**Background**

A consumer electronics brand that sells online wants a foldable GPS camera quadcopter for travellers. They will carry it in a day bag and film from the air without training. It ships by parcel. Broken propellers and transit damage cause most returns in this class.

**Goals**

- Fly for 30 minutes on a charge, at a mean of 68 W from an 11.4 V pack.
- Give 4.5 N of thrust from each rotor at full power.
- Film in 4K. The user aims from straight down to 20° above the horizon. The picture stays steady while the aircraft pitches 10°, rolls 30° or swings 20° in heading.
- Notice obstacles ahead and behind, and hold position low over the ground.
- Let the owner change the battery and the memory card (microSD, 15 × 11 × 1 mm) without tools, and a propeller with a small screwdriver.

**Constraints**

- Volume: 50,000 a year.
- Cost: at most US$75 ex works, for a shelf price near US$200.
- Mass ready to fly: 500 g.
- Folded size, without propeller blades: within 210 × 110 × 90 mm.
- Use: outdoors in dry weather, 0 to 40 °C. The camera must not touch flat ground, however it rests with the power off.
- Transport: a 1 m drop in the retail box, and UN 38.3 for the battery.
- Maker: a plastics moulder with its own electronics assembly. It cannot rely on filling sections under 0.8 mm in fibre-filled plastics. Final assembly is by hand, so leads with different jobs must not fit each other's sockets.

---

**What thirty minutes asks of the rotors**

Three lithium polymer cells in series give 11.4 V. At 3.0 Ah they hold 3 × 3.8 × 3.0 = 34 Wh, which is 30 minutes at 68 W only if the pack is drained. With a fifth kept in reserve, the mean must be near 55 W.

I expect about 535 g, or 1.3 N a rotor. A 199 mm propeller then needs 5.5 W of ideal power (T^1.5/√(2ρA)), so 22 W for four. At 45% overall efficiency, plus 5 W for electronics, that is 54 W. A 150 mm propeller needs 29 W ideal and about 70 W in all, so it loses.

**Folding two pairs of arms past each other**

With 199 mm propellers, the front and rear motors on a side must stand about 213 mm apart, which leaves 14 mm between the discs. A rigid airframe would be 239 mm long over its motor pods, against 210 allowed. So the arms fold.

All four swing about upright hinges. If both pairs lay at one level, they would fold side by side and add two 12.4 mm arms to the width: 124 mm, against 110. I put the rear arms 38 mm lower instead. Folded, their motors tuck under the body's shoulders with 1.3 mm above the shafts. The result is 190 × 99 × 81 mm.

The front arms are high, so each carries a 46 mm landing leg, level with four rubber feet under the belly.

**Hinges that hold without a lock**

Thrust bends an arm but does not turn it about its hinge. The bending moment is 4.5 N × 111 mm = 0.5 N·m. Each knuckle turns on a 4 mm steel sleeve, clamped between two shells by a 2 mm screw. If the sleeve took all of that moment, its 5.7 mm³ section would see 88 MPa, where plain steel yields above 200. Its plastic seats, 12.4 mm apart, would then take 40 N each; their creep and the strength of the arm's root still have to be worked out.

What does turn the arm is the motor's reaction, 0.06 N·m at peak. A spring presses an acetal cam into notches in the knuckle with about 25 N. On 50° flanks at a 4.2 mm radius that gives 25 × tan 50° × 4.2 = 0.13 N·m before friction. Each notch lies slightly past its stop, so the cam keeps pressing the arm home. A thumb-screw lock would add parts and a step that an owner can forget.

**Rotors**

Each motor is a bought 1906 outrunner, 1,200 rpm/V, driving the propeller directly. At the drive's 8 A limit it gives 9.55/1200 × 8 = 0.064 N·m. Hover needs about 0.017 N·m, against 0.03 rated. Full thrust needs 35 W ideal, and the shaft gives 0.06 × 942 rad/s = 57 W at 9,000 rpm, so the propeller must reach 61% of ideal. Two 3 × 7 × 3 mm ball bearings carry the shaft, and a clip holds it against the thrust.

The blades pivot on posts, so they fold and give way in a knock. Spin flings them straight. Two screws from above release a whole propeller. They stand 12.9 mm apart on anticlockwise rotors and 12 mm on clockwise ones. A hub of the wrong hand misses each thread by 0.45 mm, and has only 0.13 mm of play.

**Keeping the picture steady**

Cropping the picture electronically cannot look from the horizon to straight down, and 30° of roll would cost much of the frame. So the camera hangs in a three-axis gimbal with direct-drive motors. Its ranges are ±25° in yaw, ±35° in roll, and 110° down to 35° up in pitch, with hard stops 5° beyond.

The motors are rated at 3 mN·m. A 10 g camera that is 3 mm out of balance asks 0.3 mN·m. All 30 g of the gimbal, 5 mm off the yaw axis with the aircraft on its side, would ask 1.5.

Four hollow silicone dampers carry the gimbal. I aim at 35 Hz, well below the rotors' roughly 80 turns a second in hover.

**A pack that drops in**

The battery lifts out of the back. A pack drawn from the tail would displace the rearward cameras. Two sprung latches release it, at 3 to 5 N each.

Three 15 A contacts a pole carry 45 A, against 33 A with all rotors at peak. A switch in the pack isolates the cells in transport, and a fuse guards against a short. The pack's lid is welded on, so an owner replaces the whole pack.

**Eyes, radio and heat**

Two small cameras look forward and two back, and one looks down. The card sits behind a flared window in the left flank. The video module makes 3 W. Its finned sink has about 6,400 mm², so it runs 47 K above still air (at 10 W/m²K). Slots in the belly let air through. A fan would add cost, noise and a wearing part.

**Materials and tooling at 50,000 a year**

The cost aim rules out carbon tubes with machined joints. Arms, covers, hubs and blades are moulded in PA6-GF30, which forms hinge, motor seat and wire channel in one shot.

The body shells are PC-ABS, mostly 1.2 mm thick, with 1.5° of draft on the sides of frame and belly and 0.6° on ribs. The frame and belly need slides for their side windows. The battery case is PC-ABS V0. Where mould halves meet beside the arm pockets, the walls lean 3°, and those same walls stop the arms.

The gimbal arms are die-cast in A380, milled on both faces of the leg at one motor seat each, and drilled. The heat sink is sawn from extrusion. Motors, cells, cameras, GPS, video module, contacts and screws are bought.

**Leads and order of assembly**

Three motor leads and a light lead run through each arm, and an antenna cable through each front one. They leave at the knuckle with slack for the swing. The flight board's five main leads have 10, 7, 6, 5 and 4 ways. The front lights' plugs have 2, and the rear lights' 3, one of them empty.

The frame is built first, with gimbal and vision cameras. Front arms, canopy and tail cover follow. Then, from below, come the drive board, rear arms, flight board, video module, heat sink and belly.

**Check against the brief**

- Folded size: met, 190 × 99 × 81 mm.
- Mass: missed, about 535 g (rounded: body 143, pack 187, arms 96, rotors 52, blades 24, gimbal 30). A smaller pack would cost flight time.
- 30 minutes at 68 W from 11.4 V: voltage met; time missed, 24 minutes with the reserve kept (34 × 0.8 / 68 = 0.4 h). Real time and power are to be tested. Cells of 3.75 Ah would cure it but add height and about 40 g; cells 35 g lighter would bring it to about 500 g, to be weighed, but leave about 19 minutes and make the 33 A peak about 14 times their capacity: should the time give way, or the 500 g?
- 4.5 N a rotor: to be tested. The 33 A peak is 11 times the cells' capacity, which their supplier must confirm.
- 4K picture: met by the bought camera module.
- Aiming and steadying: travel met on all three axes (90 + 10 = 100° of 110° down, 20 + 10 = 30° of 35° up, 30° of 35° in roll, 20° of 25° in yaw); steadiness, and whether the front propellers show when the camera looks up, to be tested. At 20° up, a lens wider than about 45° across would take them in, so its angle must be chosen for that, or the picture cropped. The motors' flex tails have no service loop in the yaw bore, and their drag is unknown: it has to be measured against the motors' 3 mN·m, and a loop drawn if it takes too much.
- Camera off the ground: met, about 5 mm with the lens down and roll at its 40° stop (25 − 14 cos 40° − 13.8 sin 40°).
- Obstacles and position hold: to be tested.
- Battery, card and propeller changes: met with the arms open; folded, the rear left arm covers the card's window. Screws put back without fresh thread lock, or a propeller of the wrong hand, could crash it onto someone: spare propellers must come with new nylon-patch screws, which aren't in the parts list yet, and each hand has its own screw spacing in hub and bell.
- 0 to 40 °C: to be tested. On hot ground without wind the video module's sink reaches about 87 °C. Once the rotors have stopped, the module has to switch off before the card can burn a fingertip, at a temperature to be tested; while they turn it stays on, as it carries the radio.
- 1 m drop and UN 38.3: to be tested. Nothing holds the blades folded, and the gimbal hangs loose, so the box needs a pulp tray with a slot for each blade and a cradle for the camera, which isn't drawn yet. In a day bag they are just as loose, so a guard for blades and camera must be designed too.
- Thin sections: met. A trailing edge that runs down to 0.3 mm might not fill, so the blades keep 0.9 mm, measured upright, right to the edge. The steepest section falls 0.45 mm in each millimetre there, which leaves 0.9/√(1 + 0.45²) = 0.82 mm square to the blade. What the blunt edge costs in thrust is to be tested.
- Leads that cannot be swapped: met for the flight board's five main leads and for the arm lights' leads, which share a kind of plug only where they are switched together. Missed for the gimbal motors' tails and the vision cameras' cables, which are alike within each set, and for the tail of the camera's inertial sensor, which is 2.5 mm wide and also enters the motors' 3.5 mm sockets. Each needs a plug that fits only its own socket, and the gimbal's must still pass the hollow motors. Width alone won't do, as a narrow tail also enters a wide socket, so the plugs' shapes have to be worked out with the makers of the motors, cameras and video module. Motor leads are soldered by colour.
- Cost: not costed. Moulded arms, hand-folded hinges, bought motors and fanless cooling serve it, but parts, tooling and labour must be priced against the US$75 before release.

Replacing an arm means opening the belly, removing the board or module that covers its three soldered leads, and for a front arm taking off the canopy too. I accept that for the connectors it saves.

The model that follows doesn't have the separate plugs for the gimbal motors, the camera's inertial sensor and the vision cameras yet. They hold up its release, and so do the guard for blades and camera, the costing, and your choice between flight time and mass.

design.py (build123d, millimetres) builds the pieces and their assembly, and ends with product, the parts list, where each made piece names the folder of its shop programs. Its other words: bodies: what moves as one, the first standing still; joins: how the copies of a body hold; joints: a tree, each at 0 in the pose drawn; stops: copies that meet at the end of a range; followers: pushed along until they touch; springs: their two ends; cables: drawn only; order: each copy with the way it comes from, and how far; show: about six seconds of the product at work; yearly: how many are made in a year; spec: the ratings, loads, sizes and flows of such a product; drives: what moves each axis; tools: tool points with their payload; balances: it walks, flies, swims or balances. Part 1 of 3:

FILE: design.py
"""Folding GPS camera quadcopter, arms folded. +x runs to the tail, +y to the aircraft's right; x = 0 lies under the power button."""
import math
from functools import cache

from build123d import *


# Mouldings
WALL, RIB, DRAFT, RIB_DRAFT = 1.2, 1.0, 1.5, 0.6
FILLET, ROOT_FILLET = WALL / 2, WALL / 4  # inside corners between walls, and at the roots of towers and bosses
SHUT_OFF = 3  # a window's edges lean so much where a mould's halves meet beside them
BIG, SMALL = 2.0, 1.7  # thread-forming screws
PILOT, CLEAR = {BIG: 1.6, SMALL: 1.35}, {BIG: 2.3, SMALL: 2.0}
BOSS_D, HEAD_ROOM = {BIG: 4.0, SMALL: 3.6}, {BIG: 4.3, SMALL: 3.6}
REGISTER, WEB = 0.8, 1.2  # a boss enters its tower so far, and the screw clamps this web

# Body: levels
BELLY_Z, WAIST_Z, TRAY_Z, SPLIT_Z, TOP_Z = 6.5, 32, 44.5, 58, 73
TRAY_FLOOR = 1.3
CROWN_X, CROWN_ALONG, CROWN_ACROSS = 15, 1000, 180  # the back's highest point and its two radii
RIM_FLARE = 0.12
# One row a station, nose to tail: x, y, z of the edge; x, y of the crease
BACK = [(-94.7, 0, 59.5, -78.8, 0), (-94.4, 10, 59.5, -78.6, 9), (-93.5, 19, 59.5, -77.9, 16.2), (-90.6, 26, 59.5, -76.2, 20.3),
        (-85.5, 30.8, 59.6, -73, 22.8), (-78.5, 33.7, 59.8, -68, 24.4), (-62, 38.1, 60.1, -55, 27.7), (-45, 41.6, 60.4, -41, 30.5),
        (-34, 43, 60.6, -32, 31.9), (-26, 41.7, 60.9, -25.5, 30.8), (-16, 37.4, 61.7, -16.5, 26.4), (-6, 32.6, 62.6, -7, 22),
        (4, 27.5, 63.5, 3, 19.1), (11, 25.4, 64, 10.5, 18), (19, 25, 64, 19, 17.7), (38, 25, 64, 38, 17.5),
        (61, 24.3, 64, 60, 16.8), (77.5, 22.6, 64, 74.5, 15.2), (84.5, 20.5, 64, 80, 13.9), (88, 16.8, 64, 82.6, 11.4),
        (89.8, 9.6, 64, 83.7, 6.4), (90.3, 0, 64, 84, 0)]
PLAN = [(-95.6, 0, 166), (-92.7, 29.2, 18), (-68.7, 37, 215), (-30.4, 44.6, 33), (9, 25.2, 27), (61.5, 25, 255), (88.4, 21.2, 11), (91.2, 0, 90)]  # half plan at the split: x, y, radius
KEEL = [(-46.5, 23, 7), (54, 23, 60), (81, 19.6, 7)]  # half plan of the lower body
BELLY_CHAMFER, BELLY_CHAMFER_SLOPE = 3.5, 35
WING = [(43, 21), (43, 22.4), (51, 30.2), (72, 30.2), (74, 18.8)]  # cover of a rear hinge
WING_Z0, WING_Z1 = 22, 33.2
BAY_X, BAY_L, BAY_W, BAY_R = -66.5, 34, 41, 5  # gimbal recess
CANOPY_SCREWS = [(-80, 27, 55.5), (-48, 29, 60.5)]  # x, y, level of the seat
TAIL_SCREWS, TAIL_SEAT_Z = [(71, 6)], 62
BELLY_SCREWS, BELLY_SEAT_Z = [(-39, 14), (40, 15.5), (73.5, 11.5)], 23
FEET, FOOT_D = [(-29, 14.5), (51, 11)], 9  # with the front legs, they keep the camera off the ground
VENT_W, VENT_PITCH, VENT_ROWS, VENT_L, VENT_XS = 2.4, 4, 5, 14, (-26, -9, 12, 29)  # in the floor, under the heat sink and behind it
LOUVRE_Z, LOUVRE_H, INLETS, OUTLETS, OUTLET_X = 17.5, 12, 7, 6, 9  # slots in the belly's front wall and flanks
GUIDE_XS, GUIDE_PLAY, GUIDE_TOP, GUIDE_RAMP = (-14, 18, 50), 0.3, 56.3, 4.5  # ribs that lead the battery into its well
LATTICE_XS, LATTICE_L, LATTICE_W, LATTICE_Y = (-14, 2, 18, 34), 12, 10, 7.5
WIRE_HOLE_X, WIRE_HOLE_L, WIRE_HOLE_W = -36, 15, 22
TAIL_HOLE_X, TAIL_HOLE_L, TAIL_HOLE_W = 77, 3.6, 6
DECK_HOLE_X, DECK_HOLE_L, DECK_HOLE_W = -70, 22, 15

# Battery
LID = [(-25.4, 20.9, 4), (10.8, 23.9, 0), (10.8, 40, 0), (61.3, 40, 0)]  # half plan of the seam
SEAM = 0.4
GATE_ROOM = 0.3  # the seam is so much wider at the canopy's two end faces, which carry its gate
LID_GATE_W = 4  # the lid's gate, which lies in a notch of the tub's flange
BUTTON_D, BUTTON_TRAVEL = 12.4, 0.25
LIGHT_D, LIGHT_X, LIGHT_PITCH, LIGHT_COUNT = 3.1, 17.3, 7.4, 4
LIGHT_XS = [LIGHT_X + k * LIGHT_PITCH for k in range(LIGHT_COUNT)]
LATCH_X, LATCH_L, LATCH_H, LATCH_OUT = 34, 15, 5.2, 26.8
LATCH_Y, LATCH_T, LATCH_TRAVEL = 22.1, 1.3, 1.5
HOOK_L, HOOK_Z, HOOK_H, HOOK_OUT = 8, 50.6, 2.4, 24.8
CHEEK_L, CHEEK_T, BARB_L, BARB_T, LATCH_PLAY = 2.6, 1.6, 1.4, 1.2, 0.1  # a latch runs on two cheeks, whose barbs stop it level with its spring
LATCH_SPRING = dict(wire=0.35, outer=3.2, coils=6, free=8.3, fitted=4.9)
TUB_X0, TUB_X1, TUB_W, TUB_Z, TUB_WALL, TUB_CHAMFER = -24.7, 60.6, 40.8, 33.6, 1.1, 1.3
LEDGE_XS, LEDGE_Y, LEDGE_W = (-3, 50), 18.8, 1.8  # ribs in the tub that carry the board
CELL_X, CELL_L, CELL_W, CELL_H = 14.5, 74, 35, 9.2
PAD_XS, PAD_L, PAD_W, PAD_T = (-10, 31), 12, 28, 4  # soft foam between the cells and the board: the stack can swell by a tenth
PROBE_X, PROBE_Y, PROBE_L, PROBE_H, PROBE_PITCH, PROBE_HOLE_X = 11, 7.6, 4, 0.8, 1.4, 16  # the thermistor on the top cell
PLUG_X, PLUG_L, PLUG_W, PLUG_H, SOCKET_H = 56, 5.6, 23, 6, 9
SOCKET_EAR_Y, SOCKET_EAR_Z = 14, 4.5  # two screws hold the socket down
BLADE_PITCH, BLADE_COUNT = 2.5, 8  # contacts: three for each pole and two for data
SWITCH_W, SWITCH_H, PLUNGER_D, PLUNGER_H = 5.1, 1.0, 2, 0.5

# Arms, in their own frame: hinge on the z axis, underside at z = 0, opening toward +y
ARM_W, ARM_PART, ARM_ROOT, ARM_RIDGE, RIDGE_W = 12.4, 2.8, 8.3, 13, 3.2
ARM_DECK, COVER_T, COVER_SLOPE = 1.6, 1.1, 22
KNUCKLE_R, HUB_D = 7.3, 6.6
POD_R, POD_TOP, POD_BORE, POD_CHAMFER, RAMP_L = 12.9, 11.3, 23.4, 0.4, 18.4
SLOT_W, SLOT_TOP = 6.6, 10.2
ARM_SCREW_XS, ARM_LIGHT_X, SPINE_X = (34, 86), 72, 20
WIRE_GATE_W, LANE_Y, LANE_Z, LANE_PITCH = 5, 3.2, 3.4, 1.2  # the leads' way along the arm
POD_VENT_R, POD_VENT_L, POD_VENT_W = 8.7, 6, 2.4
LEG_X, LEG_L, LEG_W, LEG_TAPER, LEG_SCREW_X = -1, 14, 10, 2.6, 9  # from the motor's axis
ARMS = {  # hinge and angle of the right arm; crank: the bar's offset from the hinge; neck: where its two sides reach the bar; stop: where the walls that stop it begin
    "front": dict(hinge=(-29, 35), z=46.2, angle=0, length=111, crank=1.1, neck=(28, 28), swing=132, stop=8.6, gate=190, step=[(10.8, 7.3), (17.8, 2.5), (22.6, -0.7), (33.6, -4.6)]),
    "rear": dict(hinge=(61, 22.5), z=8.2, angle=176.7, length=112, crank=7.6, neck=(22, 16), swing=108, stop=6.5, gate=212, step=[(17, 13.8), (19, 9.6), (21, 5.5), (23, 1.4)]),
}
PIN_D, PIN_BORE, PIN_L, PIN_Z, PIN_SOCKET, PIN_PLAY, PIN_SCREW_L = 4, 2.2, 14, -1.6, 1.7, 0.1, 20  # a steel spacer that a screw clamps between two shells
LUG_GAP, STOP_T, STOP_PLAY = 0.4, 1.7, 0.05  # under an arm; the walls that stop it, at their feet
CAM_D, CAM_BORE, CAM_H, CAM_FLOOR, LOBE_H, LOBE_TIP, LOBE_R, LOBE_FLANK = 10.6, 8.5, 4.8, 1, 1.05, 0.6, 3.2, 50
NOTCH_PAST, NOTCH_PAD = 0.3, 0.3  # each notch lies so far beyond its stop, so that the cam presses the arm home; the deck is so much thicker there
CAM_RIDE = NOTCH_PAST * math.tan(math.radians(LOBE_FLANK))
CAM_Z = ARM_ROOT + CAM_RIDE
KEY_R, KEY_T, KEY_ARC, KEY_PLAY, KEY_GAP, KEY_LEAD, KEY_BACK = 4.4, 1.2, 80, 1.2, 0.5, 0.7, 1.4  # two curved jaws, each with a rib at its back, keep the cam from turning; arc and play in degrees
HINGE_SPRING = dict(wire=0.9, outer=8.1, coils=2.5, free=9.9, fitted=6.3)
SPRING_SEAT = CAM_Z + CAM_FLOOR + HINGE_SPRING["fitted"]

# Motors and propellers
BELL_D, BELL_TOP, SHAFT_D = 24, 16.5, 3
WINDOW_R, WINDOW_W, WINDOW_ARC, WINDOW_OFF = 8.3, 2.2, 32, 40
BASE_D, BASE_H, BASE_PCD, TUBE_D, TUBE_H = 23, 3.2, 12, 8.4, 13
STATOR_D, STATOR_H, STATOR_Z, AIR_GAP, MAGNET_T, TEETH, POLES = 19, 6, 5.8, 0.2, 1.4, 12, 14
CAP_Z, CAP_T, BEARING_ZS = 14.7, 2.3, (1.5, 10)
BEARING = (3, 7, 3)  # 683ZZ
PIVOT_R, HUB_W, HUB_FLANGE_R, HUB_FLANGE_T, HUB_BAR_T = 7.4, 8.8, 8.2, 1.8, 3.4
HUB_SCREW_RS = {1: 6.45, -1: 6}  # by hand, so that a propeller fits only the motors that turn its way
HUB_BLEND, HUB_SPOT_D = 0.9, 3.5
PLATE_T, PLATE_CHAMFER, POST_D, STOP_D = 2.6, 0.7, 4.4, 5.2
ROOT_D, ROOT_T, ROOT_PLAY, TONGUE_L, TONGUE_W = 8.8, 4, 0.2, 10.5, 6.6
POCKET_X, POCKET_L, POCKET_W = 5.5, 4, 3.6
PIVOT_HEAD = 1.8
BLADE_LEAD, BLADE_TRAIL = 112.5, 117.5  # a blade swings so far each way, until it meets the hub
HUB_H = HUB_BAR_T + ROOT_T + ROOT_PLAY + PLATE_T
CAMBER, TRAIL_T, BLUNT_X = 0.035, 0.3, 13  # the taper aims at so thin a trailing edge from that section outward, and at a thicker one toward the root
BLADE_WALL = 0.9  # but it stays so thick, measured upright, right to the edge: the melt needs 0.8 square to the blade
# One row a section, from the pivot: distance; y of leading and trailing edge; their heights; thickness
BLADE = [(1, 3.5, -3.3, 0.3, -0.3, 2.4), (5, 4.7, -4.1, 0.5, -0.9, 2.4), (9, 5.6, -7.2, 0.9, -2.1, 2.3), (13, 6.4, -10.8, 1.3, -3.6, 2.2),
         (18, 7.1, -13.8, 1.8, -4.6, 2.1), (23, 7.6, -14.6, 2.1, -4.7, 2), (30, 7.9, -13.6, 2.3, -4, 1.9), (40, 7.9, -11.6, 2.3, -2.9, 1.7),
         (55, 7.5, -9, 2.2, -1.6, 1.5), (70, 6.5, -6.6, 2.1, -0.5, 1.3), (80, 5.8, -5.1, 2, 0.1, 1.2), (85, 5.1, -4.3, 1.9, 0.4, 1.2),
         (88, 4.3, -3.6, 1.8, 0.5, 1.1), (90, 3.3, -2.8, 1.7, 0.7, 1.1), (91.3, 2.1, -1.8, 1.5, 0.9, 1), (92, 0.9, -0.7, 1.3, 1.1, 0.9)]
# Each rotor: its arm, side, hand (1 anticlockwise from above), the hub's angle, and the angles of its two blades
ROTORS = {"front right": ("front", 1, 1, -32.3, (11.1, 92.4)), "front left": ("front", -1, -1, 66.5, (-30, -107.2)),
          "rear right": ("rear", 1, -1, 155.8, (155.8, 58.8)), "rear left": ("rear", -1, 1, 210.3, (210.3, -43.2))}

# Gimbal
YAW_X, ROLL_X, CAMERA_X, CAMERA_Z = -70, -60.6, -79, 25
CAMERA_Y = -6.6  # the camera hangs to the left of the roll axis, and so balances its pitch motor
GIMBAL_RANGES = {"yaw": [-25, 25], "roll": [-35, 35], "pitch": [-110, 35]}  # the user aims from -90 to 20; the rest is for the aircraft's own tilt
OVERRUN = 5  # each axis meets a hard stop so many degrees beyond its range
GIMBAL_D, GIMBAL_H, GIMBAL_PCD, GIMBAL_BORE, GIMBAL_PILOT, GIMBAL_TAP = 14, 6.5, 9.6, 3.8, 5, 2.5
CRANK_T, CRANK_W, CRANK_BEND, CRANK_DRAFT = 2.4, 16, 1.5, 2.2
CRANK_WAY_D, CRANK_WAY_Z, CRANK_SCREW_D = 4.5, 5.6, 1.8
GROMMET_BORE, GROMMET_L, GROMMET_IN, BUSH_BORE, BUSH_L = 3.8, 4, 1.2, 4, 1.7  # they line the holes that cables pass
RAIL_X, RAIL_Y, RAIL_L, RAIL_W, RAIL_H, ROLL_EAR = 7, 3.3, 7.5, 2.8, 4.4, 11.8  # two bevelled rails under the yaw arm stop the roll arm, by the flat edge of its leg or its ear
STUD_Y, STUD_D, STUD_GAP, LUG_R, LUG_W, LUG_H = -5, 3.2, 0.6, 12.2, 1.6, 3.5  # a stud on the roll arm stops the camera, by two lugs on its drum
MOUNT_T, DAMPER_L, DAMPER_NECK, DAMPER_HEAD, DAMPER_TIP = 1.2, 6, 4.6, 5.7, 1.5
DAMPER_D, DAMPER_BALL_H, DAMPER_WALL, DAMPER_COLLAR, DAMPER_LEAD = 7.6, 4, 0.6, 0.5, 0.3  # hollow balls of silicone, 30 Shore A
DAMPER_DX, DAMPER_Y, EAR_R = 10.5, 14, 4
PEG_D, PEG_L, PEG_R, PEG_ANGLE = 3, 7.8, 13.5, 75  # they stop the yaw arm at 30 degrees
DRUM_D, DRUM_W, DRUM_WALL, BARREL_D, BARREL_L, LENS_D = 20, 18, 1.1, 14.4, 14, 12
CAMERA_SCREW = (5.2, 4)
MOUNT_Z = SPLIT_Z - DAMPER_L - MOUNT_T
YAW_Z = MOUNT_Z - GIMBAL_H
YAW_CRANK = (ROLL_X + GIMBAL_H - YAW_X, YAW_Z - CAMERA_Z)
ROLL_CRANK = (CAMERA_Y + DRUM_W / 2 + GIMBAL_H, ROLL_X - CAMERA_X)

# Boards: half plan, the level of the face without parts, thickness and holes of each
# The flight board and the video module hang from the frame with their sockets down, on bosses that pass notches in the drive board
FLIGHT_X = 3  # the flight board's origin
BOARDS = {
    "drive": dict(plan=[(-38.5, 10.5, 1), (-35.3, 10.5, 0.8), (-35.3, 14.5, 0.8), (-29, 14.5, 2), (-29, 20, 1),
                        *[corner for x, y in ((0.5, 14.7), (16.5, 15)) for corner in ((x - 2.3, 20, 0.6), (x - 2.3, y, 2.2), (x + 2.3, y, 2.2), (x + 2.3, 20, 0.6))],
                        (36, 20, 1), (36, 12.5, 1), (60, 12.5, 2)], z=25, t=1.2, holes=[(-15.5, 17.3), (-15.5, -17.3), (47, 8.5), (47, -8.5)]),
    "flight": dict(plan=[(4, 19.8, 2), (33, 19.8, 1), (33, 11.2, 1), (41, 11.2, 1), (41, 17.4, 2), (46, 17.4, 2), (46, 9, 1), (51, 9, 2)], z=19, t=1.2,
                   holes=[(13.5, 17.3), (13.5, -17.3), (43.5, 14.9), (43.5, -14.9)]),
    "gimbal": dict(plan=[(-76, 17, 1.5), (-49, 17, 1.5)], z=61.4, t=0.8, holes=[(-66, 13.8), (-66, -13.8)]),
    "battery": dict(plan=[(-18, 14, 2), (-7, 14, 1), (-7, 18.9, 1), (58.5, 18.9, 2)], z=66.3, t=1.0, holes=[(-13, 9), (18, -15.5)]),
}
# Where the cables end on the boards
DRIVE_X, HARNESS_PITCH, PHASE_X, PHASE_PITCH = 0.5, 1.27, 27.6, 4.3  # the drive board's harness holes; the motors' holes from there
FLIGHT_PLUGS = {"drive": (31, 0), "GPS": (7.4, 6.6), "gimbal": (7.4, -6.6), "video": (13.5, 0), "flow": (47, 0), "front right": (7.6, -15.5), "front left": (7.6, 15.5),
                "rear right": (29.3, -15.5), "rear left": (29.3, 15.5)}  # on the board, which lies upside down
GIMBAL_PLUGS = {"yaw": (-71.3, -10.2), "roll": (-71.3, 0), "pitch": (-71.3, 10.2), "flight": (-56.5, 13.5), "camera": (-57.5, -14.3)}
PLUG_TOP, PLUG_MIDDLE, PLUG_MOUTH = 4.3, 1.5, 2.6  # JST SH, upright and lying
FLEX_MIDDLE, FLEX_MOUTH, FLEX_T = 0.8, 4.4, 0.15  # Hirose FH12 sockets, for the motors' flex tails, 3.5 wide
NARROW_MOUTH = 2.25  # Amphenol F32R socket, for the camera's flex tail, 2.5 wide
TAB_X, TAB_Y, PACK_LEAD_Y, TAP_X, SIGNAL_Y = 55.8, 12, 5, 52.6, 1.1
# Modules and cameras
VIDEO_X, VIDEO_Z, VIDEO_L, VIDEO_W, VIDEO_HOLE, SHIELD_W, SHIELD_H = -15.5, 18, 37, 39, (16, 17), 25, 1.5
SINK_H, SINK_BASE, FIN_T, FIN_COUNT, SINK_SCREW_L = 7.9, 1.4, 1, 8, 8
CARD_W, CARD_H, CARD_Y, CARD_WINDOW, CARD_FLARE = 12.4, 1.8, -20.9, 7, 50  # microSD, 15 x 11 x 1, in a push-push socket; the window flares for a fingertip
GPS_X, GPS_Z, GPS_W, GPS_HOLE = -37.5, 62, 20, 12.5
EYE_Y, EYE_Z, EYE_W, EYE_D, EYE_HOLE, EYE_XS = 11, 53.5, 6.5, 4.6, 5.4, (-89, 84.2)
BRACKET_L, BRACKET_PAD, BRACKET_SCREW = 5.4, 1.6, (0.4, 3.4)
BRACKET_Z = EYE_Z - EYE_W / 2 - WALL
FLOW_X, FLOW_W, FLOW_D = 66, 10, 6
LAMP_D = 4

OUTSIDE, INSIDE = 1, -1  # the two kinds of corner


def tan(degrees):
    return math.tan(math.radians(degrees))


def polar(r, degrees, origin=(0, 0)):
    return origin[0] + r * math.cos(math.radians(degrees)), origin[1] + r * math.sin(math.radians(degrees))


def pairs(points):
    """Each point, and its twin on the left side."""
    return [(x, side * y, *rest) for x, y, *rest in points for side in (1, -1)]


def outline(points, grow=0):
    """A flat face through corners (x, y) or (x, y, radius), grown by so much all round."""
    with BuildSketch() as sketch:
        corners = [p[:2] for p in points]
        clockwise = sum(a[0] * b[1] - a[1] * b[0] for a, b in zip(corners, corners[1:] + corners[:1])) < 0
        Polygon(*(corners[::-1] if clockwise else corners), align=None)
        for x, y, radius in (p for p in points if len(p) > 2 and p[2]):
            fillet(sketch.vertices().sort_by_distance((x, y, 0))[0], radius)
        if grow:
            offset(amount=grow, kind=Kind.INTERSECTION)
    return sketch.sketch


def symmetric(half, grow=0):
    return outline(half + [(x, -y, *radius) for x, y, *radius in reversed(half) if y], grow)


def oblong(x, y, length, width, radius=0):
    return outline([(x + i * length / 2, y + j * width / 2, radius) for i, j in ((-1, -1), (1, -1), (1, 1), (-1, 1))])


def slab(face, z0, z1, taper=0):
    """The face at height z0, drawn out to z1. Its sides lean in by taper degrees, or out if that is negative."""
    with BuildPart() as part:
        extrude(Pos(0, 0, z0) * face, abs(z1 - z0), dir=(0, 0, z1 - z0))
        if taper:
            draft([f for f in part.faces() if abs(f.normal_at().Z) < 0.5], Plane.XY.offset(z0), taper if z1 > z0 else -taper)
    return part.part


def post(x, y, z0, z1, d, taper=0):
    """A round post, d across at z0."""
    with BuildPart(Plane((x, y, z0), z_dir=(0, 0, z1 - z0))) as part:
        height, standing = abs(z1 - z0), (Align.CENTER, Align.CENTER, Align.MIN)
        Cone(d / 2, d / 2 - height * tan(taper), height, align=standing) if taper else Cylinder(d / 2, height, align=standing)
    return part.part


def turned(profile):
    """The profile (r, z) turned about the z axis."""
    with BuildPart() as part:
        revolve(Plane.XZ * outline(profile), Axis.Z)
    return part.part


def along(plane, face, start, end):
    """The face, drawn on that plane, from one offset to the other."""
    with BuildPart() as part:
        extrude(plane.offset(start) * face, end - start, dir=plane.z_dir)
    return part.part


def creases(shape, z0, z1, kind=OUTSIDE):
    """A solid's sharp outside or inside corners, as far as their middles lie between two levels."""
    normals = {}
    for face in shape.faces():
        for edge in face.edges():
            if z0 - 0.01 < (edge @ 0.5).Z < z1 + 0.01:
                normals.setdefault(edge, []).append(face.normal_at(edge @ 0.5))
    return [edge for edge, (first, *others) in normals.items() if others and kind * first.cross(others[0]).dot(edge % 0.5) > 0.2]


def boss_roots(shape):
    return [edge for edge in creases(shape, 0, TOP_Z, INSIDE) if edge.is_closed]


def rounded(shape, z0, z1, radius=FILLET):
    """The solid, with its outside corners between two levels rounded. Taken out of a piece, a rounded room leaves fillets between its walls."""
    with BuildPart() as part:
        add(shape)
        fillet(creases(part.part, z0, z1), radius)
    return part.part


def both_sides(shape):
    return [shape, shape.mirror(Plane.XZ)]


def boss(x, y, tip, root, screw):
    return post(x, y, tip, root, BOSS_D[screw], -RIB_DRAFT)


def pilot(x, y, tip, depth, screw):
    """The hole that a screw forms its thread in; depth is negative downward."""
    return post(x, y, tip, tip + depth, PILOT[screw] + 0.05, RIB_DRAFT)


def tower(x, y, root, seat):
    """A hollow post whose socket takes the boss of the shell above."""
    return post(x, y, seat + REGISTER, root, HEAD_ROOM[BIG] + 2.2, -RIB_DRAFT)


def tower_bore(x, y, root, seat):
    head = HEAD_ROOM[BIG] / 2
    mouth, socket = head + (seat - WEB - root + 1) * tan(RIB_DRAFT), BOSS_D[BIG] / 2 + 0.1
    return Pos(x, y) * turned([(0, root - 1), (mouth, root - 1), (head, seat - WEB), (CLEAR[BIG] / 2, seat - WEB), (CLEAR[BIG] / 2, seat),
                               (socket, seat), (socket + 0.2, seat + REGISTER + 0.2), (0, seat + REGISTER + 0.2)])


# The skin

def crown_z(x, y):
    return TOP_Z - (x - CROWN_X) ** 2 / (2 * CROWN_ALONG) - y ** 2 / (2 * CROWN_ACROSS)


@cache
def crown(drop=0):
    """All that lies under the back's double curve, lowered by drop."""
    reach = 56
    with BuildPart() as part:
        for x in (CROWN_X - 2 * reach - 8, CROWN_X, CROWN_X + 2 * reach + 8):
            top, side = crown_z(x, 0) - drop, crown_z(x, reach) - drop
            with BuildSketch(Plane.YZ.offset(x)):
                with BuildLine():
                    Bezier((-reach, side), (0, 2 * top - side), (reach, side))
                    Polyline((reach, side), (reach, side - 30), (-reach, side - 30), (-reach, side))
                make_face()
        loft()
    return part.part


STATIONS = BACK + [(x, -y, z, cx, -cy) for x, y, z, cx, cy in BACK[-2:0:-1]]
SPANS = [math.dist(a[:2], b[:2]) for a, b in zip(STATIONS, STATIONS[1:] + STATIONS[:1])]
KNOTS = [sum(SPANS[:k]) for k in range(len(SPANS) + 1)]


def girdle(points):
    """A closed curve with one point a station."""
    return Wire([Edge.make_spline([Vector(p) for p in points], periodic=True, parameters=KNOTS)])


def inward():
    """The level direction into the body at each station."""
    spots = [Vector(s[:2]) for s in STATIONS]
    steps = [(b - a) / span for a, b, span in zip(spots, spots[1:] + spots[:1], SPANS)]
    return [(steps[k - 1] * SPANS[k] + steps[k] * SPANS[k - 1]).normalized().cross(Vector(0, 0, 1)) for k in range(len(spots))]


@cache
def hull(inset=0):
    """The upper body: side, sloping facet and crown. With an inset, the room inside it."""
    rim, edges, creases = [], [], []
    for (x, y, z, cx, cy), n in zip(STATIONS, inward()):
        edge, run = Vector(x, y, z), Vector(cx - x, cy - y, crown_z(cx, cy) - z)
        slope = run.Z / run.dot(n)
        sink = inset * math.hypot(1, slope)
        rim.append(Vector(x, y, SPLIT_Z - inset / 4) + n * (inset - RIM_FLARE))
        edges.append(edge + n * inset + Vector(0, 0, inset * slope - sink))
        creases.append(edge + run * 1.2 - Vector(0, 0, sink))
    with BuildPart() as part:
        add(Solid.make_loft([girdle(rim), girdle(edges), girdle(creases), girdle([(p.X, p.Y, TOP_Z + 5) for p in creases])], ruled=True))
        add(crown(inset), mode=Mode.INTERSECT)
    return part.part


@cache
def band(inset=0):
    """The frame's upper part, from the split down to the tray under the shoulders."""
    knee = TRAY_Z + 2.5 + inset / 5
    with BuildPart() as part:
        add(slab(symmetric(PLAN, inset * tan(DRAFT) - inset), SPLIT_Z + inset, knee, DRAFT))
        add(slab(symmetric(PLAN, -inset - (SPLIT_Z - knee) * tan(DRAFT)), knee, TRAY_Z + inset * TRAY_FLOOR / WALL, 18))
    return part.part


def keel(z0, z1, inset=0):
    """The lower body between two levels, z0 the upper."""
    return slab(symmetric(KEEL, -inset - (TRAY_Z - z0) * tan(DRAFT)), z0, z1, DRAFT)


def bay(grow=0):
    return slab(oblong(BAY_X, 0, BAY_L + 2 * grow, BAY_W + 2 * grow, BAY_R + grow), SPLIT_Z + grow, TRAY_Z + (0.5 if grow else -1), -DRAFT)


def lid_prism(inset):
    """The battery's outline, inset from the seam at the top of the back."""
    return slab(symmetric(LID, (TOP_Z - SPLIT_Z + 2) * tan(0.55) - inset), SPLIT_Z - 2, TOP_Z + 1, 0.55)


def battery_opening():
    return slab(symmetric([LID[0], *[(x - GATE_ROOM, y) for x, y, _ in LID[1:3]], (110, LID[-1][1])], SEAM / 2 - 0.05), SPLIT_Z - 1, TOP_Z + 1, -0.55)


def tail_prism(inset):
    return slab(oblong(LID[-1][0] + SEAM / 2 - 0.05 + inset + 25, 0, 50, 80), SPLIT_Z - 2, TOP_Z + 1, 0.55)


# The arms' plan, and the room that they swing in

def hand(kind, side):
    """1 if that arm is as drawn, -1 if it is the mirrored one."""
    return side if kind == "front" else -side


def arm_place(kind, side):
    arm = ARMS[kind]
    return Location((arm["hinge"][0], side * arm["hinge"][1], arm["z"]), side * arm["angle"])


def neck_angles(kind):
    """The directions of the neck's inner and outer side, which touch the knuckle."""
    arm = ARMS[kind]
    return [math.degrees(math.atan2(y, x) - way * math.asin(KNUCKLE_R / math.hypot(x, y)))
            for way, x in zip((-1, 1), arm["neck"]) for y in [arm["crank"] + way * ARM_W / 2]]


def arm_plan(kind, inset=0):
    arm, (inner, outer) = ARMS[kind], neck_angles(kind)
    low, high = arm["crank"] - ARM_W / 2, arm["crank"] + ARM_W / 2
    pod = arm["length"] - math.sqrt(POD_R ** 2 - ARM_W ** 2 / 4)
    with BuildSketch() as sketch:
        with BuildLine():
            ThreePointArc(polar(KNUCKLE_R, outer + 90), (-KNUCKLE_R, 0), polar(KNUCKLE_R, inner - 90))
            Polyline(polar(KNUCKLE_R, inner - 90), (arm["neck"][0], low), (pod, low))
            ThreePointArc((pod, low), (arm["length"] + POD_R, arm["crank"]), (pod, high))
            Polyline((pod, high), *([(arm["neck"][1], high)] if outer > 1 else []), polar(KNUCKLE_R, outer + 90))
        make_face()
        if inset:
            offset(amount=-inset, kind=Kind.INTERSECTION)
    return sketch.sketch


def stop_angles(kind):
    """The directions of the two walls that stop an arm, folded and open, and the side of the hinge that each lies on."""
    inner, outer = neck_angles(kind)
    return (inner, -90), (outer + ARMS[kind]["swing"], 90)


def about_hinge(kind, points):
    """An outline given as for the arm that is drawn, laid round the right hinge."""
    return arm_place(kind, 1) * Pos(0, 0, -ARMS[kind]["z"]) * outline([(x, hand(kind, 1) * y, *radius) for x, y, *radius in points])


STOP_R = KNUCKLE_R + STOP_PLAY - (LUG_GAP + ARM_PART) * tan(SHUT_OFF)  # from the hinge to a stop's foot: the arm meets it with its widest line


def swing_room(kind):
    """The pocket in which the right arm swings: one wall stops it folded, the other open."""
    (a, left), (b, right) = stop_angles(kind)
    back = polar(-STOP_R / math.sin(math.radians(b - a) / 2), (a + b) / 2)
    points = [polar(48, a, polar(STOP_R, a + left)), polar(60, (a + b) / 2), polar(30, b, polar(STOP_R, b + right)), (*back, STOP_R)]
    floor = ARMS[kind]["z"] - LUG_GAP
    return rounded(slab(about_hinge(kind, points), floor, floor + 26, -SHUT_OFF), floor, floor)


def stop_walls(kind):
    """The walls of both pockets, before these are cut."""
    floor, start = ARMS[kind]["z"] - LUG_GAP, ARMS[kind]["stop"]
    plans = [[polar(run, angle, polar(STOP_R + back, angle + side)) for run, back in ((start, -3.5), (36, -3.5), (36, STOP_T), (start, STOP_T))] for angle, side in stop_angles(kind)]
    return [wall for plan in plans for wall in both_sides(slab(about_hinge(kind, plan), floor - 1, floor + 28, RIB_DRAFT))]


def lower_seat(kind):
    """Boss under the right hinge's sleeve, with the thrust pad on it; and the hole for sleeve and screw."""
    (x, y), z, r = ARMS[kind]["hinge"], ARMS[kind]["z"], PIN_D / 2 + 0.02
    return ([post(x, y, z + PIN_Z - WEB, z + PIN_Z, HUB_D, -3), post(x, y, z + PIN_Z, z - 0.1, HUB_D)],
            Pos(x, y, z) * turned([(0, PIN_Z - WEB), (CLEAR[BIG] / 2, PIN_Z - WEB), (CLEAR[BIG] / 2, PIN_Z), (r, PIN_Z), (r, -0.4), (r + 0.4, 0), (0, 0)]))


def sectors(inner, outer, arc):
    """Two pieces of a ring, about +x and -x."""
    with BuildSketch() as sketch:
        Circle(outer)
        Circle(inner, mode=Mode.SUBTRACT)
        add([outline([(0, 0), polar(2 * outer, way - arc / 2), polar(2 * outer, way + arc / 2)]) for way in (0, 180)], mode=Mode.INTERSECT)
    return sketch.faces()


def lead_ins(arc, z):
    """They break the corners that the flanks of two sectors have at height z."""
    diamond = outline([(-KEY_LEAD, z), (0, z - KEY_LEAD), (KEY_LEAD, z), (0, z + KEY_LEAD)])
    return [Rot(0, 0, way + side * arc / 2) * along(Plane.YZ, diamond, CAM_BORE / 2 - 0.2, KNUCKLE_R) for way in (0, 180) for side in (1, -1)]


def upper_seat(kind, ceiling):
    """Boss over the right hinge, the ribs that seat the spring and the cam's two keys; and the hole for sleeve and screw.
    The keys reach further into the cam than the spring is squeezed, so they hold it before the shell closes."""
    (x, y), z = ARMS[kind]["hinge"], ARMS[kind]["z"]
    seat, tip, inside = z + SPRING_SEAT, z + ARM_ROOT + KEY_GAP, HINGE_SPRING["outer"] - 2 * HINGE_SPRING["wire"]
    keys = [Pos(x, y) * (slab(sector, tip, ceiling, -RIB_DRAFT) - lead_ins(KEY_ARC, tip)) for sector in sectors(KEY_R, KEY_R + KEY_T, KEY_ARC)]
    keys += [slab(oblong(x + way * (KEY_R + KEY_T + KEY_BACK / 2 - 0.2), y, KEY_BACK + 0.4, RIB), tip, ceiling, -RIB_DRAFT) for way in (1, -1)]
    ribs = [slab(oblong(x, y, *size), seat, ceiling, -RIB_DRAFT) for size in ((2 * KEY_R + KEY_T, RIB), (KEY_T, CAM_BORE + 0.2))]
    end, mouth, r = PIN_Z + PIN_L, PIN_Z + PIN_L - PIN_SOCKET, PIN_D / 2 + 0.02
    socket = Pos(x, y, z) * turned([(0, mouth - 0.1), (r + 0.4, mouth - 0.1), (r, mouth + 0.3), (r, end), (0, end)])
    return [post(x, y, z + mouth, ceiling, inside - 0.3, -RIB_DRAFT), *ribs, *keys], socket + pilot(x, y, z + end, 5.6 if kind == "front" else 10.6, BIG)

# Body

GPS_SCREWS = pairs([(GPS_X, GPS_HOLE)])


def canopy_posts():
    """The hinge seats and bosses under the canopy, and the holes in them."""
    seats, pin_hole = upper_seat("front", TOP_Z)
    posts = [shape for seat in seats for shape in both_sides(seat)]
    posts += [boss(x, y, seat, TOP_Z, BIG) for x, y, seat in pairs(CANOPY_SCREWS)] + [boss(x, y, GPS_Z + 1, TOP_Z, SMALL) for x, y in GPS_SCREWS]
    return posts, both_sides(pin_hole) + [pilot(x, y, seat, 6.5, BIG) for x, y, seat in pairs(CANOPY_SCREWS)] + [pilot(x, y, GPS_Z + 1, 6.8, SMALL) for x, y in GPS_SCREWS]


@cache
def canopy_room():
    (x, y), seat = ARMS["front"]["hinge"], ARMS["front"]["z"] + SPRING_SEAT
    with BuildPart() as room:
        add(rounded(hull(WALL), SPLIT_Z, TOP_Z))
        # The sloping ceiling is relieved for the rim of each hinge spring
        add(both_sides(post(x, y, seat, SPLIT_Z, HINGE_SPRING["outer"] + 0.2, -DRAFT)))
    return room.part


def horn_tips():
    # Toward the tip of each horn the wall's inside leans in, so that the mould's halves meet on a slope there
    x, y, _ = LID[1]
    return both_sides(slab(outline([(x + 2, y - 0.7), (x + 2, y + 3), (x - 5.4, y + 3)]), SPLIT_Z, TOP_Z, -SHUT_OFF))


@cache
def make_canopy():
    posts, holes = canopy_posts()
    with BuildPart() as hanging:
        add(posts)
        split(bisect_by=Plane.XY.offset(SPLIT_Z), keep=Keep.BOTTOM)
    with BuildPart() as canopy:
        add(hull())
        add(canopy_room() - posts, mode=Mode.SUBTRACT)
        add(hanging.part)
        add(holes, mode=Mode.SUBTRACT)
        add([tip & hull(WALL / 2) for tip in horn_tips()])
        add(battery_opening(), mode=Mode.SUBTRACT)
    return canopy.part


@cache
def make_tail_cover():
    with BuildPart() as cover:
        add(hull())
        add(tail_prism(0), mode=Mode.INTERSECT)
        add(rounded(hull(WALL) & tail_prism(WALL), SPLIT_Z, TOP_Z), mode=Mode.SUBTRACT)
        add([boss(x, y, TAIL_SEAT_Z, crown_z(x, y) - WALL / 2, BIG) for x, y in pairs(TAIL_SCREWS)])
        fillet(boss_roots(cover.part), ROOT_FILLET)
        add([pilot(x, y, TAIL_SEAT_Z, 8, BIG) for x, y in pairs(TAIL_SCREWS)], mode=Mode.SUBTRACT)
    return cover.part


FRAME_TOWERS = [(x, y, TRAY_Z, seat) for x, y, seat in pairs(CANOPY_SCREWS)] + [(x, y, WAIST_Z, TAIL_SEAT_Z) for x, y in pairs(TAIL_SCREWS)]
BELLY_TOWERS = [(x, y, BELLY_Z, BELLY_SEAT_Z) for x, y in pairs(BELLY_SCREWS)]
DAMPERS = pairs([(BAY_X - DAMPER_DX, DAMPER_Y), (BAY_X + DAMPER_DX, DAMPER_Y)])
FLIGHT_SCREWS = [(FLIGHT_X + x, -y) for x, y in BOARDS["flight"]["holes"]]
VIDEO_SCREWS, SINK_SCREWS = ([(VIDEO_X + way * VIDEO_HOLE[0], way * side * VIDEO_HOLE[1]) for way in (1, -1)] for side in (1, -1))  # one diagonal each
BRACKET_SCREWS = pairs([(x + math.copysign(BRACKET_SCREW[0], x), BRACKET_SCREW[1]) for x in EYE_XS])


def flange_notch():
    """Where the battery's flange lies on the frame's walls."""
    x0, x1 = LID[1][0] - 8, LID[-1][0] + SEAM / 2
    return slab(symmetric([(x0, 23.9), (LID[1][0] - SEAM / 2, 24.3), (LID[1][0] - SEAM / 2, 40), (x1, 40)]), SPLIT_Z - WALL, SPLIT_Z + 2, -3)


def latch_window():
    return along(Plane.XZ, oblong(LATCH_X, HOOK_Z + HOOK_H / 2, HOOK_L + 0.8, HOOK_H + 0.6), -30, -LATCH_Y - 1)


def guide_rib(x):
    """It runs from the floor to just under the battery's flange, and its top slopes in."""
    face = TUB_W / 2 + GUIDE_PLAY
    ramp = outline([(face - 0.7, GUIDE_TOP - GUIDE_RAMP - 1), (face + 2.8, GUIDE_TOP + 0.1), (face - 0.7, GUIDE_TOP + 0.1)])
    return slab(oblong(x, face + 4, RIB - 0.1, 8), GUIDE_TOP, WAIST_Z, -RIB_DRAFT) - along(Plane.YZ, ramp, x - RIB, x + RIB)


def lead_hole(x, y, mouth, end):
    """A damper's hole, with a lead-in at the face that it is pushed in from."""
    r, step = DAMPER_NECK / 2, math.copysign(DAMPER_LEAD, end - mouth)
    return Pos(x, y) * turned([(0, mouth), (r + DAMPER_LEAD, mouth), (r, mouth + step), (r, end), (0, end)])


def eye_windows(x):
    """The two holes that the vision cameras at x look through."""
    way = math.copysign(1, x)
    return [Pos(x, y, EYE_Z) * Rot(0, 90 * way, 0) * post(0, 0, 3.5, 9, EYE_HOLE) for y in (EYE_Y, -EYE_Y)]


def wing():
    """The cover of the right rear hinge. Its top slopes outward, and runs into the lower body with a fillet."""
    hollow = [(WING[0][0] + 1.5, 15), (WING[1][0] + 1.5, WING[1][1] - 0.4), (WING[2][0] + 0.5, WING[2][1] - 1.4), (WING[3][0] - 1.2, WING[3][1] - 1.4), (WING[4][0] - 0.8, 15)]
    top = WING_Z1 + 2 * FILLET
    with BuildPart() as cover:
        add([keel(TRAY_Z, WAIST_Z), along(Plane.YZ, outline([(-32, WING_Z0), (32, WING_Z0), (32, WING_Z1 - 0.25), (-32, WING_Z1 + 1.08)]), -60, 90)])
        fillet(creases(cover.part, WAIST_Z, TRAY_Z, INSIDE), FILLET)
        add(slab(outline(WING, (top - WING_Z1) * tan(1)), top, WING_Z0, 1), mode=Mode.INTERSECT)
        add(rounded(slab(outline(hollow), WAIST_Z, WING_Z0 - 1, -1), WING_Z0, WAIST_Z), mode=Mode.SUBTRACT)
    return cover.part


@cache
def make_frame():
    drive, gimbal = BOARDS["drive"], BOARDS["gimbal"]
    lug, lug_hole = lower_seat("front")
    seats, pin_hole = upper_seat("rear", WAIST_Z + WALL / 2)
    hangers = [(x, y, BOARDS["flight"]["z"]) for x, y in FLIGHT_SCREWS] + [(x, y, VIDEO_Z + 1) for x, y in VIDEO_SCREWS + SINK_SCREWS]
    towers, deck = [tower(x, y, root + 0.5, seat) for x, y, root, seat in FRAME_TOWERS], SPLIT_Z + WALL
    with BuildPart() as room:
        add([band(WALL), keel(TRAY_Z + 2, WAIST_Z + WALL, WALL)])
        add([bay(WALL), *stop_walls("front")], mode=Mode.SUBTRACT)
        # Front and rear wall of the battery well; then the towers, and the ribs that guide the tub
        add([slab(oblong(x, 0, WALL, 2 * y), SPLIT_Z - 1.5, WAIST_Z, -RIB_DRAFT) for x, y in ((TUB_X0 - 1.3, 18), (TUB_X1 + 1.3, 30))], mode=Mode.SUBTRACT)
        fillet(creases(room.part, WAIST_Z, SPLIT_Z - 3), FILLET)
        add(towers, mode=Mode.SUBTRACT)
        fillet(creases(room.part, WAIST_Z, SPLIT_Z - 3), ROOT_FILLET)
        add([rib for x in GUIDE_XS for rib in both_sides(guide_rib(x))], mode=Mode.SUBTRACT)
    with BuildPart() as frame:
        add([band(), keel(TRAY_Z + 0.5, WAIST_Z)])
        fillet(creases(frame.part, TRAY_Z, TRAY_Z, INSIDE), FILLET)
        add([bay(WALL), *both_sides(wing()), *towers])
        add(room.part, mode=Mode.SUBTRACT)
        fillet(creases(frame.part, deck, deck), FILLET + WALL)
        add([rounded(bay(), SPLIT_Z, SPLIT_Z), flange_notch(), *both_sides(swing_room("front"))], mode=Mode.SUBTRACT)
        # Bosses and hinge seats
        add([boss(x, y, BELLY_SEAT_Z, WAIST_Z + 0.5, BIG) for x, y in pairs(BELLY_SCREWS)])
        add([boss(x, y, drive["z"] + drive["t"], WAIST_Z + 0.5, SMALL) for x, y in drive["holes"]] + [boss(x, y, z, WAIST_Z + 0.5, SMALL) for x, y, z in hangers])
        add([boss(x, y, gimbal["z"], SPLIT_Z + 0.5, SMALL) for x, y in gimbal["holes"]] + [boss(x, y, SPLIT_Z - 2.5, SPLIT_Z + 0.5, SMALL) for x, y in gimbal["holes"]])
        add([boss(x, y, BRACKET_Z, TRAY_Z + 0.5, SMALL) for x, y in BRACKET_SCREWS])
        fillet(boss_roots(frame.part), ROOT_FILLET)
        add([shape for seat in lug + seats for shape in both_sides(seat)])
        add(both_sides(lug_hole) + both_sides(pin_hole) + [tower_bore(*place) for place in FRAME_TOWERS], mode=Mode.SUBTRACT)
        add([pilot(x, y, BELLY_SEAT_Z, 6.5, BIG) for x, y in pairs(BELLY_SCREWS)], mode=Mode.SUBTRACT)
        add([pilot(x, y, drive["z"] + drive["t"], 5.6, SMALL) for x, y in drive["holes"]] + [pilot(x, y, z, 9, SMALL) for x, y, z in hangers], mode=Mode.SUBTRACT)
        add([pilot(x, y, gimbal["z"], -4.9, SMALL) for x, y in gimbal["holes"]], mode=Mode.SUBTRACT)
        add([pilot(x, y, BRACKET_Z, -3.9, SMALL) for x, y in BRACKET_SCREWS], mode=Mode.SUBTRACT)
        # Lattice, plug opening and cable ways in the floor; damper holes and cable way in the gimbal deck
        with BuildSketch(Plane.XY.offset(WAIST_Z)):
            with Locations(*pairs([(x, LATTICE_Y) for x in LATTICE_XS])):
                RectangleRounded(LATTICE_L, LATTICE_W, 2)
            for x, length, width in ((PLUG_X, PLUG_L + 0.8, PLUG_W + 0.8), (WIRE_HOLE_X, WIRE_HOLE_L, WIRE_HOLE_W), (TAIL_HOLE_X, TAIL_HOLE_L, TAIL_HOLE_W)):
                with Locations((x, 0)):
                    RectangleRounded(length, width, 0.6)
        extrude(amount=WALL, mode=Mode.SUBTRACT)
        with BuildSketch(Plane.XY.offset(SPLIT_Z)):
            with Locations((DECK_HOLE_X, 0)):
                RectangleRounded(DECK_HOLE_L, DECK_HOLE_W, 2)
        extrude(amount=WALL, mode=Mode.SUBTRACT)
        add([lead_hole(x, y, SPLIT_Z, SPLIT_Z + WALL) for x, y in DAMPERS], mode=Mode.SUBTRACT)
        add(both_sides(latch_window()) + [hole for x in EYE_XS for hole in eye_windows(x)], mode=Mode.SUBTRACT)
    return frame.part


def belly_skin(inset=0):
    knee = BELLY_Z + BELLY_CHAMFER + inset / 3
    with BuildPart() as part:
        add(keel(WAIST_Z + inset, knee, inset))
        add(slab(symmetric(KEEL, -inset - (TRAY_Z - knee) * tan(DRAFT)), knee, BELLY_Z + inset * TRAY_FLOOR / WALL, BELLY_CHAMFER_SLOPE))
    return part.part


def wing_notch():
    (x0, _), (x1, _) = WING[0], WING[-1]
    return slab(outline([(x0 - 0.1, 19), (x0 + 3, 16), (x1 + 0.5, 16), (x1 + 0.1, 19), (x1 + 0.1, 36), (x0 - 0.1, 36)]), WING_Z0 - 0.2, WAIST_Z + 1, -SHUT_OFF)


def card_slot():
    """A window that widens outward, so that a fingertip reaches the card."""
    window = oblong(VIDEO_X, VIDEO_Z + 1 + CARD_H / 2, CARD_W + 1, CARD_WINDOW, 2)
    return Plane.XZ * (slab(window, -CARD_Y - 1, -CARD_Y + 0.6) + slab(window, -CARD_Y + 0.6, -CARD_Y + 2.2, -CARD_FLARE))


def louvres(plane, middle, count, start):
    """A row of upright slots on that plane, through a wall that begins at start."""
    return [along(plane, oblong(middle + (k - (count - 1) / 2) * VENT_PITCH, LOUVRE_Z, VENT_W - 0.2, LOUVRE_H, 1), start - 0.5, start + 5) for k in range(count)]


def inlets():
    return louvres(Plane(origin=(0, 0, 0), x_dir=(0, -1, 0), z_dir=(-1, 0, 0)), 0, INLETS, -KEEL[0][0] - WALL - 1)


def outlets():
    """Those on the left."""
    return louvres(Plane.XZ, OUTLET_X, OUTLETS, KEEL[0][1] - WALL - 1)

@cache
def make_belly():
    lug, lug_hole = lower_seat("rear")
    floor = BELLY_Z + TRAY_FLOOR
    ear = slab(outline([(WING[0][0] + 4, 16), (WING[0][0] + 4, 25), *WING[2:], (WING[-1][0], 16)]), WING_Z0 - 0.2, BELLY_Z, DRAFT)
    gussets = [slab(oblong(x, y + math.copysign(5, y), RIB, 10), seat - 2, root, -RIB_DRAFT) for x, y, root, seat in BELLY_TOWERS]  # from each tower to the wall
    towers, flow_seat = [tower(x, y, root + 0.5, seat) for x, y, root, seat in BELLY_TOWERS], slab(oblong(FLOW_X, 0, FLOW_W + 2.3, FLOW_W + 2.3, 1), floor - 0.5, floor + 2, 1)
    with BuildPart() as room:
        add(belly_skin(WALL))
        add(stop_walls("rear"), mode=Mode.SUBTRACT)
        fillet(creases(room.part, floor, BELLY_SEAT_Z), FILLET)
        add([*towers, *gussets, flow_seat], mode=Mode.SUBTRACT)
        fillet(creases(room.part, floor, BELLY_SEAT_Z), ROOT_FILLET)
    with BuildPart() as belly:
        add([belly_skin(), *both_sides(ear)])
        add(room.part, mode=Mode.SUBTRACT)
        add(both_sides(swing_room("rear")) + both_sides(wing_notch()), mode=Mode.SUBTRACT)
        add([shape for seat in lug for shape in both_sides(seat)])
        add(slab(oblong(FLOW_X, 0, FLOW_W + 0.2, FLOW_W + 0.2), floor, floor + 3, -1), mode=Mode.SUBTRACT)
        add(both_sides(lug_hole) + [tower_bore(*place) for place in BELLY_TOWERS], mode=Mode.SUBTRACT)
        # Vents and the downward camera's window
        with BuildSketch(Plane.XY.offset(BELLY_Z)):
            with Locations(*[(x, 0) for x in VENT_XS]):
                with GridLocations(0, VENT_PITCH, 1, VENT_ROWS):
                    SlotOverall(VENT_L, VENT_W)
            with Locations((FLOW_X, 0)):
                Circle(FLOW_D / 2 + 0.2)
        extrude(amount=TRAY_FLOOR, mode=Mode.SUBTRACT)
        add([card_slot(), *inlets(), *[slot for outlet in outlets() for slot in both_sides(outlet)]], mode=Mode.SUBTRACT)
    return belly.part


@cache
def make_vision_bracket():
    """Carries a pair of vision cameras, which look along +x. Each lies between two cheeks, and against two ribs that keep it off the wall's fillet."""
    cheek, seat = (EYE_W + 0.5 + RIB) / 2, WALL - BRACKET_L / 2
    width, top, back = 2 * (EYE_Y + cheek) + RIB + 1.2, WALL + EYE_W, seat - FILLET - WALL
    with BuildPart() as bracket:
        add(slab(oblong((back + BRACKET_L / 2) / 2, 0, BRACKET_L / 2 - back, width), 0, WALL))
        add(along(Plane.XZ, outline([(back, WALL), (back + WALL, WALL), (back + WALL - 0.1, top), (back + 0.1, top)]), -width / 2, width / 2))
        fillet(creases(bracket.part, WALL, WALL, INSIDE), FILLET)
        add([slab(oblong((back + 2) / 2, y, 1.2 - back, RIB + 0.1), WALL / 2, top - 2.5, RIB_DRAFT) for _, y in pairs([(0, EYE_Y - cheek), (0, EYE_Y + cheek)])])
        add([slab(oblong(seat - FILLET, y, 2 * FILLET, RIB), WALL, top - 1, RIB_DRAFT) for _, y in pairs([(0, EYE_Y - EYE_W / 4), (0, EYE_Y + EYE_W / 4)])])
        add([post(x, y, WALL, BRACKET_PAD, BOSS_D[SMALL]) for x, y in pairs([BRACKET_SCREW])])
        add([post(x, y, 0, BRACKET_PAD, CLEAR[SMALL]) for x, y in pairs([BRACKET_SCREW])], mode=Mode.SUBTRACT)
    return bracket.part


@cache
def make_heat_sink():
    """As large as the video module. Its base lies on z = 0, the fins hang down and run along x, from the inlets to the outlets."""
    with BuildPart() as sink:
        extrude(Plane.YZ * outline(sink_profile()), VIDEO_L / 2, both=True)
        with Locations(*[(x - VIDEO_X, y) for x, y in SINK_SCREWS]):
            Hole(CLEAR[SMALL] / 2)
    return sink.part


def sink_profile():
    first, half = -((FIN_COUNT - 1) * VENT_PITCH + FIN_T) / 2, VIDEO_W / 2
    comb = [(first + k * VENT_PITCH + dy, z) for k in range(FIN_COUNT) for dy, z in ((0, -SINK_BASE), (0, -SINK_H), (FIN_T, -SINK_H), (FIN_T, -SINK_BASE))]
    return [(-half, 0), (-half, -SINK_BASE), *comb, (half, -SINK_BASE), (half, 0)]


def bare_board(name):
    board = BOARDS[name]
    with BuildPart() as part:
        extrude(symmetric(board["plan"]), board["t"])
        with Locations(*board["holes"]):
            Hole(CLEAR[SMALL] / 2)
    return part.part


def make_drive_board():
    return bare_board("drive")


def make_flight_board():
    return bare_board("flight")


def make_gimbal_board():
    return bare_board("gimbal")


def make_battery_board():
    return bare_board("battery")


# Battery

BOARD_TOP = BOARDS["battery"]["z"] + BOARDS["battery"]["t"]
LATCH_Z = SPLIT_Z + LATCH_PLAY
LATCH_ROOF, LATCH_SEAT = LATCH_Z + LATCH_H + LATCH_PLAY, LATCH_Y - LATCH_TRAVEL
SOCKET_SCREWS = pairs([(PLUG_X, SOCKET_EAR_Y)])
BUTTON_FLANGE_Z = crown_z(-BUTTON_D / 2 - 1, 0) - WALL - 0.3 - RIB


def latch_notch():
    return slab(oblong(LATCH_X, LATCH_OUT - 1, LATCH_L + 0.4, 2 * (LATCH_OUT - 1 - LATCH_Y) + 1), LATCH_ROOF, SPLIT_Z - 1, -3)


def button_key(play):
    """A rib in the lid and its notch in the button's flange keep the symbol upright."""
    return slab(oblong(-BUTTON_D / 2 - 1.1, 0, RIB + 0.4 + play, RIB + play), BUTTON_FLANGE_Z - BUTTON_TRAVEL, TOP_Z - WALL)


@cache
def make_battery_lid():
    roofs = [slab(oblong(LATCH_X + way * (LATCH_L - CHEEK_T) / 2, y, RIB, 6), LATCH_ROOF, TOP_Z, -RIB_DRAFT) for way in (1, -1) for _, y in pairs([(0, LATCH_Y - CHEEK_L + 2.9)])]  # over the latches' cheeks
    peg, top = CLEAR[SMALL] / 2 - 0.1, BOARD_TOP + 0.1
    with BuildPart() as lid:
        add(hull())
        add(lid_prism(SEAM / 2), mode=Mode.INTERSECT)
        add(rounded(hull(WALL) & lid_prism(SEAM / 2 + WALL), SPLIT_Z, TOP_Z) - roofs, mode=Mode.SUBTRACT)
        # Two pegs locate the board, and their shoulders keep it on the tub's ribs
        for x, y in BOARDS["battery"]["holes"]:
            add(Pos(x, y) * turned([(0, top - 1), (peg - 0.35, top - 1), (peg, top - 0.6), (peg, top), (peg + 0.45, top), (peg + 0.5, crown_z(x, y) - WALL / 2), (0, crown_z(x, y) - WALL / 2)]))
        add(button_key(0))
        add(both_sides(latch_notch()), mode=Mode.SUBTRACT)
        with BuildSketch(Plane.XY.offset(BOARD_TOP)):
            Circle(BUTTON_D / 2 + 0.2)
            with Locations(*[(x, 0) for x in LIGHT_XS]):
                Circle(LIGHT_D / 2 + 0.1)
        extrude(amount=TOP_Z + 1 - BOARD_TOP, mode=Mode.SUBTRACT)
    return lid.part


def tub_skin(inset=0):
    """Its lower edges are chamfered, to find the well."""
    knee = TUB_Z + TUB_CHAMFER + inset / 3
    plan = lambda less: oblong((TUB_X0 + TUB_X1) / 2, 0, TUB_X1 - TUB_X0 - 2 * less, TUB_W - 2 * less, 3.4 - less)
    with BuildPart() as part:
        add(slab(plan(inset), SPLIT_Z + inset / 10, knee, RIB_DRAFT))
        add(slab(plan(inset + (SPLIT_Z + inset / 10 - knee) * tan(RIB_DRAFT)), knee, TUB_Z + inset, 40))
    return part.part


def gate_relief():
    """A notch in the tub's flange clears the gate under the lid's front wall. The front tongue shuts it from within."""
    return slab(oblong(TUB_X0 - 1, 0, 3, LID_GATE_W + 2), SPLIT_Z - WALL, SPLIT_Z + 0.5, -SHUT_OFF)


@cache
def make_battery_tub():
    floor, barb = TUB_Z + TUB_WALL, LATCH_Y - CHEEK_L + BARB_T
    ledges = [slab(oblong(x, y, RIB, LEDGE_W - 0.4), BOARDS["battery"]["z"], floor - 0.5, -RIB_DRAFT) for x, y in pairs([(x, LEDGE_Y + 0.1) for x in LEDGE_XS])]
    with BuildPart() as tub:
        add(slab(symmetric(PLAN), SPLIT_Z, SPLIT_Z - WALL))
        add(lid_prism(SEAM / 2), mode=Mode.INTERSECT)
        add(tub_skin())
        add(tub_skin(TUB_WALL), mode=Mode.SUBTRACT)
        add([ledge & (tub_skin(TUB_WALL / 2) + slab(symmetric(PLAN), SPLIT_Z, TOP_Z)) for ledge in ledges])
        # Tabs that seat the latch springs, posts that guide and stop the latches, and tongues that locate the lid for welding
        add([slab(oblong(x, y, LATCH_L - 5, WALL), SPLIT_Z, LATCH_Z + LATCH_H, RIB_DRAFT) for x, y in pairs([(LATCH_X, LATCH_SEAT - WALL / 2)])])
        add([slab(oblong(x, y, BARB_L, BARB_L), SPLIT_Z, LATCH_Z + LATCH_H, RIB_DRAFT) for way in (1, -1) for x, y in pairs([(LATCH_X + way * ((LATCH_L + BARB_L) / 2 + 0.15), barb + BARB_L / 2)])])
        add([slab(oblong(x, y, 6, RIB), SPLIT_Z, SPLIT_Z + 1.5) for x, y in pairs([(18, 23.2), (50, 22.85)])])
        add([slab(oblong(x, y, RIB, width), SPLIT_Z + 1.5, floor, -RIB_DRAFT) for x, y, width in [(TUB_X0 + TUB_WALL + 0.1, 0, 16), *pairs([(TUB_X1 - TUB_WALL - 0.1, 14.5, 3)])]])
        # Slots for the latches; bosses and opening for the socket
        slot = LATCH_TRAVEL + LATCH_T + 0.15
        add([slab(oblong(x, y, HOOK_L + 0.4, slot), SPLIT_Z - WALL, SPLIT_Z) for x, y in pairs([(LATCH_X, LATCH_SEAT + slot / 2)])], mode=Mode.SUBTRACT)
        add([boss(x, y, floor + SOCKET_EAR_Z, floor - 0.5, SMALL) for x, y in SOCKET_SCREWS])
        add([pilot(x, y, floor + SOCKET_EAR_Z, -SOCKET_EAR_Z, SMALL) for x, y in SOCKET_SCREWS], mode=Mode.SUBTRACT)
        add(slab(oblong(PLUG_X, 0, PLUG_L - 1, PLUG_W - 2.5), TUB_Z, floor), mode=Mode.SUBTRACT)
        add(gate_relief(), mode=Mode.SUBTRACT)
    return tub.part


def latch_gap():
    """The room between a latch's two cheeks."""
    return Rot(-90, 0, 0) * slab(oblong(0, 0, LATCH_L - 2 * CHEEK_T, 4 * LATCH_H), 0, -CHEEK_L - 1, -3)


@cache
def make_latch():
    """The pad's back lies on y = 0, and its underside on z = 0."""
    out, hook, foot = LATCH_OUT - LATCH_Y, HOOK_OUT - LATCH_Y, HOOK_Z - LATCH_Z
    with BuildPart() as latch:
        add([Rot(-90, 0, 0) * slab(oblong(0, -LATCH_H / 2, length, LATCH_H), -CHEEK_L, end, RIB_DRAFT) for length, end in ((LATCH_L, out), (LATCH_L + 2 * BARB_L, BARB_T - CHEEK_L))])
        add([latch_gap(), along(Plane.YZ, outline([(out - 1.7, LATCH_H), (out, LATCH_H - 1.1), (out, LATCH_H)]), -LATCH_L, LATCH_L)], mode=Mode.SUBTRACT)
        add(along(Plane.YZ, outline([(0, 0.5), (0, foot), (LATCH_T, foot), (hook, foot + HOOK_H - 0.5), (hook, foot + HOOK_H), (LATCH_T, foot + HOOK_H), (LATCH_T, 0.5)]), -HOOK_L / 2, HOOK_L / 2))
        # Spring pocket and two cored holes
        add([Pos(x, 0, LATCH_H / 2) * Rot(-90, 0, 0) * post(0, 0, 0, LATCH_SPRING["fitted"] - LATCH_TRAVEL, LATCH_SPRING["outer"] + wider, 1) for x, wider in ((-4.2, -0.1), (0, 0.25), (4.2, -0.1))], mode=Mode.SUBTRACT)
    return latch.part


def coil(spring):
    # The tube that the fitted spring fills
    with BuildPart() as part:
        with BuildSketch():
            Circle(spring["outer"] / 2)
            Circle(spring["outer"] / 2 - spring["wire"], mode=Mode.SUBTRACT)
        extrude(amount=spring["fitted"])
    return part.part


def make_latch_spring():
    return coil(LATCH_SPRING)
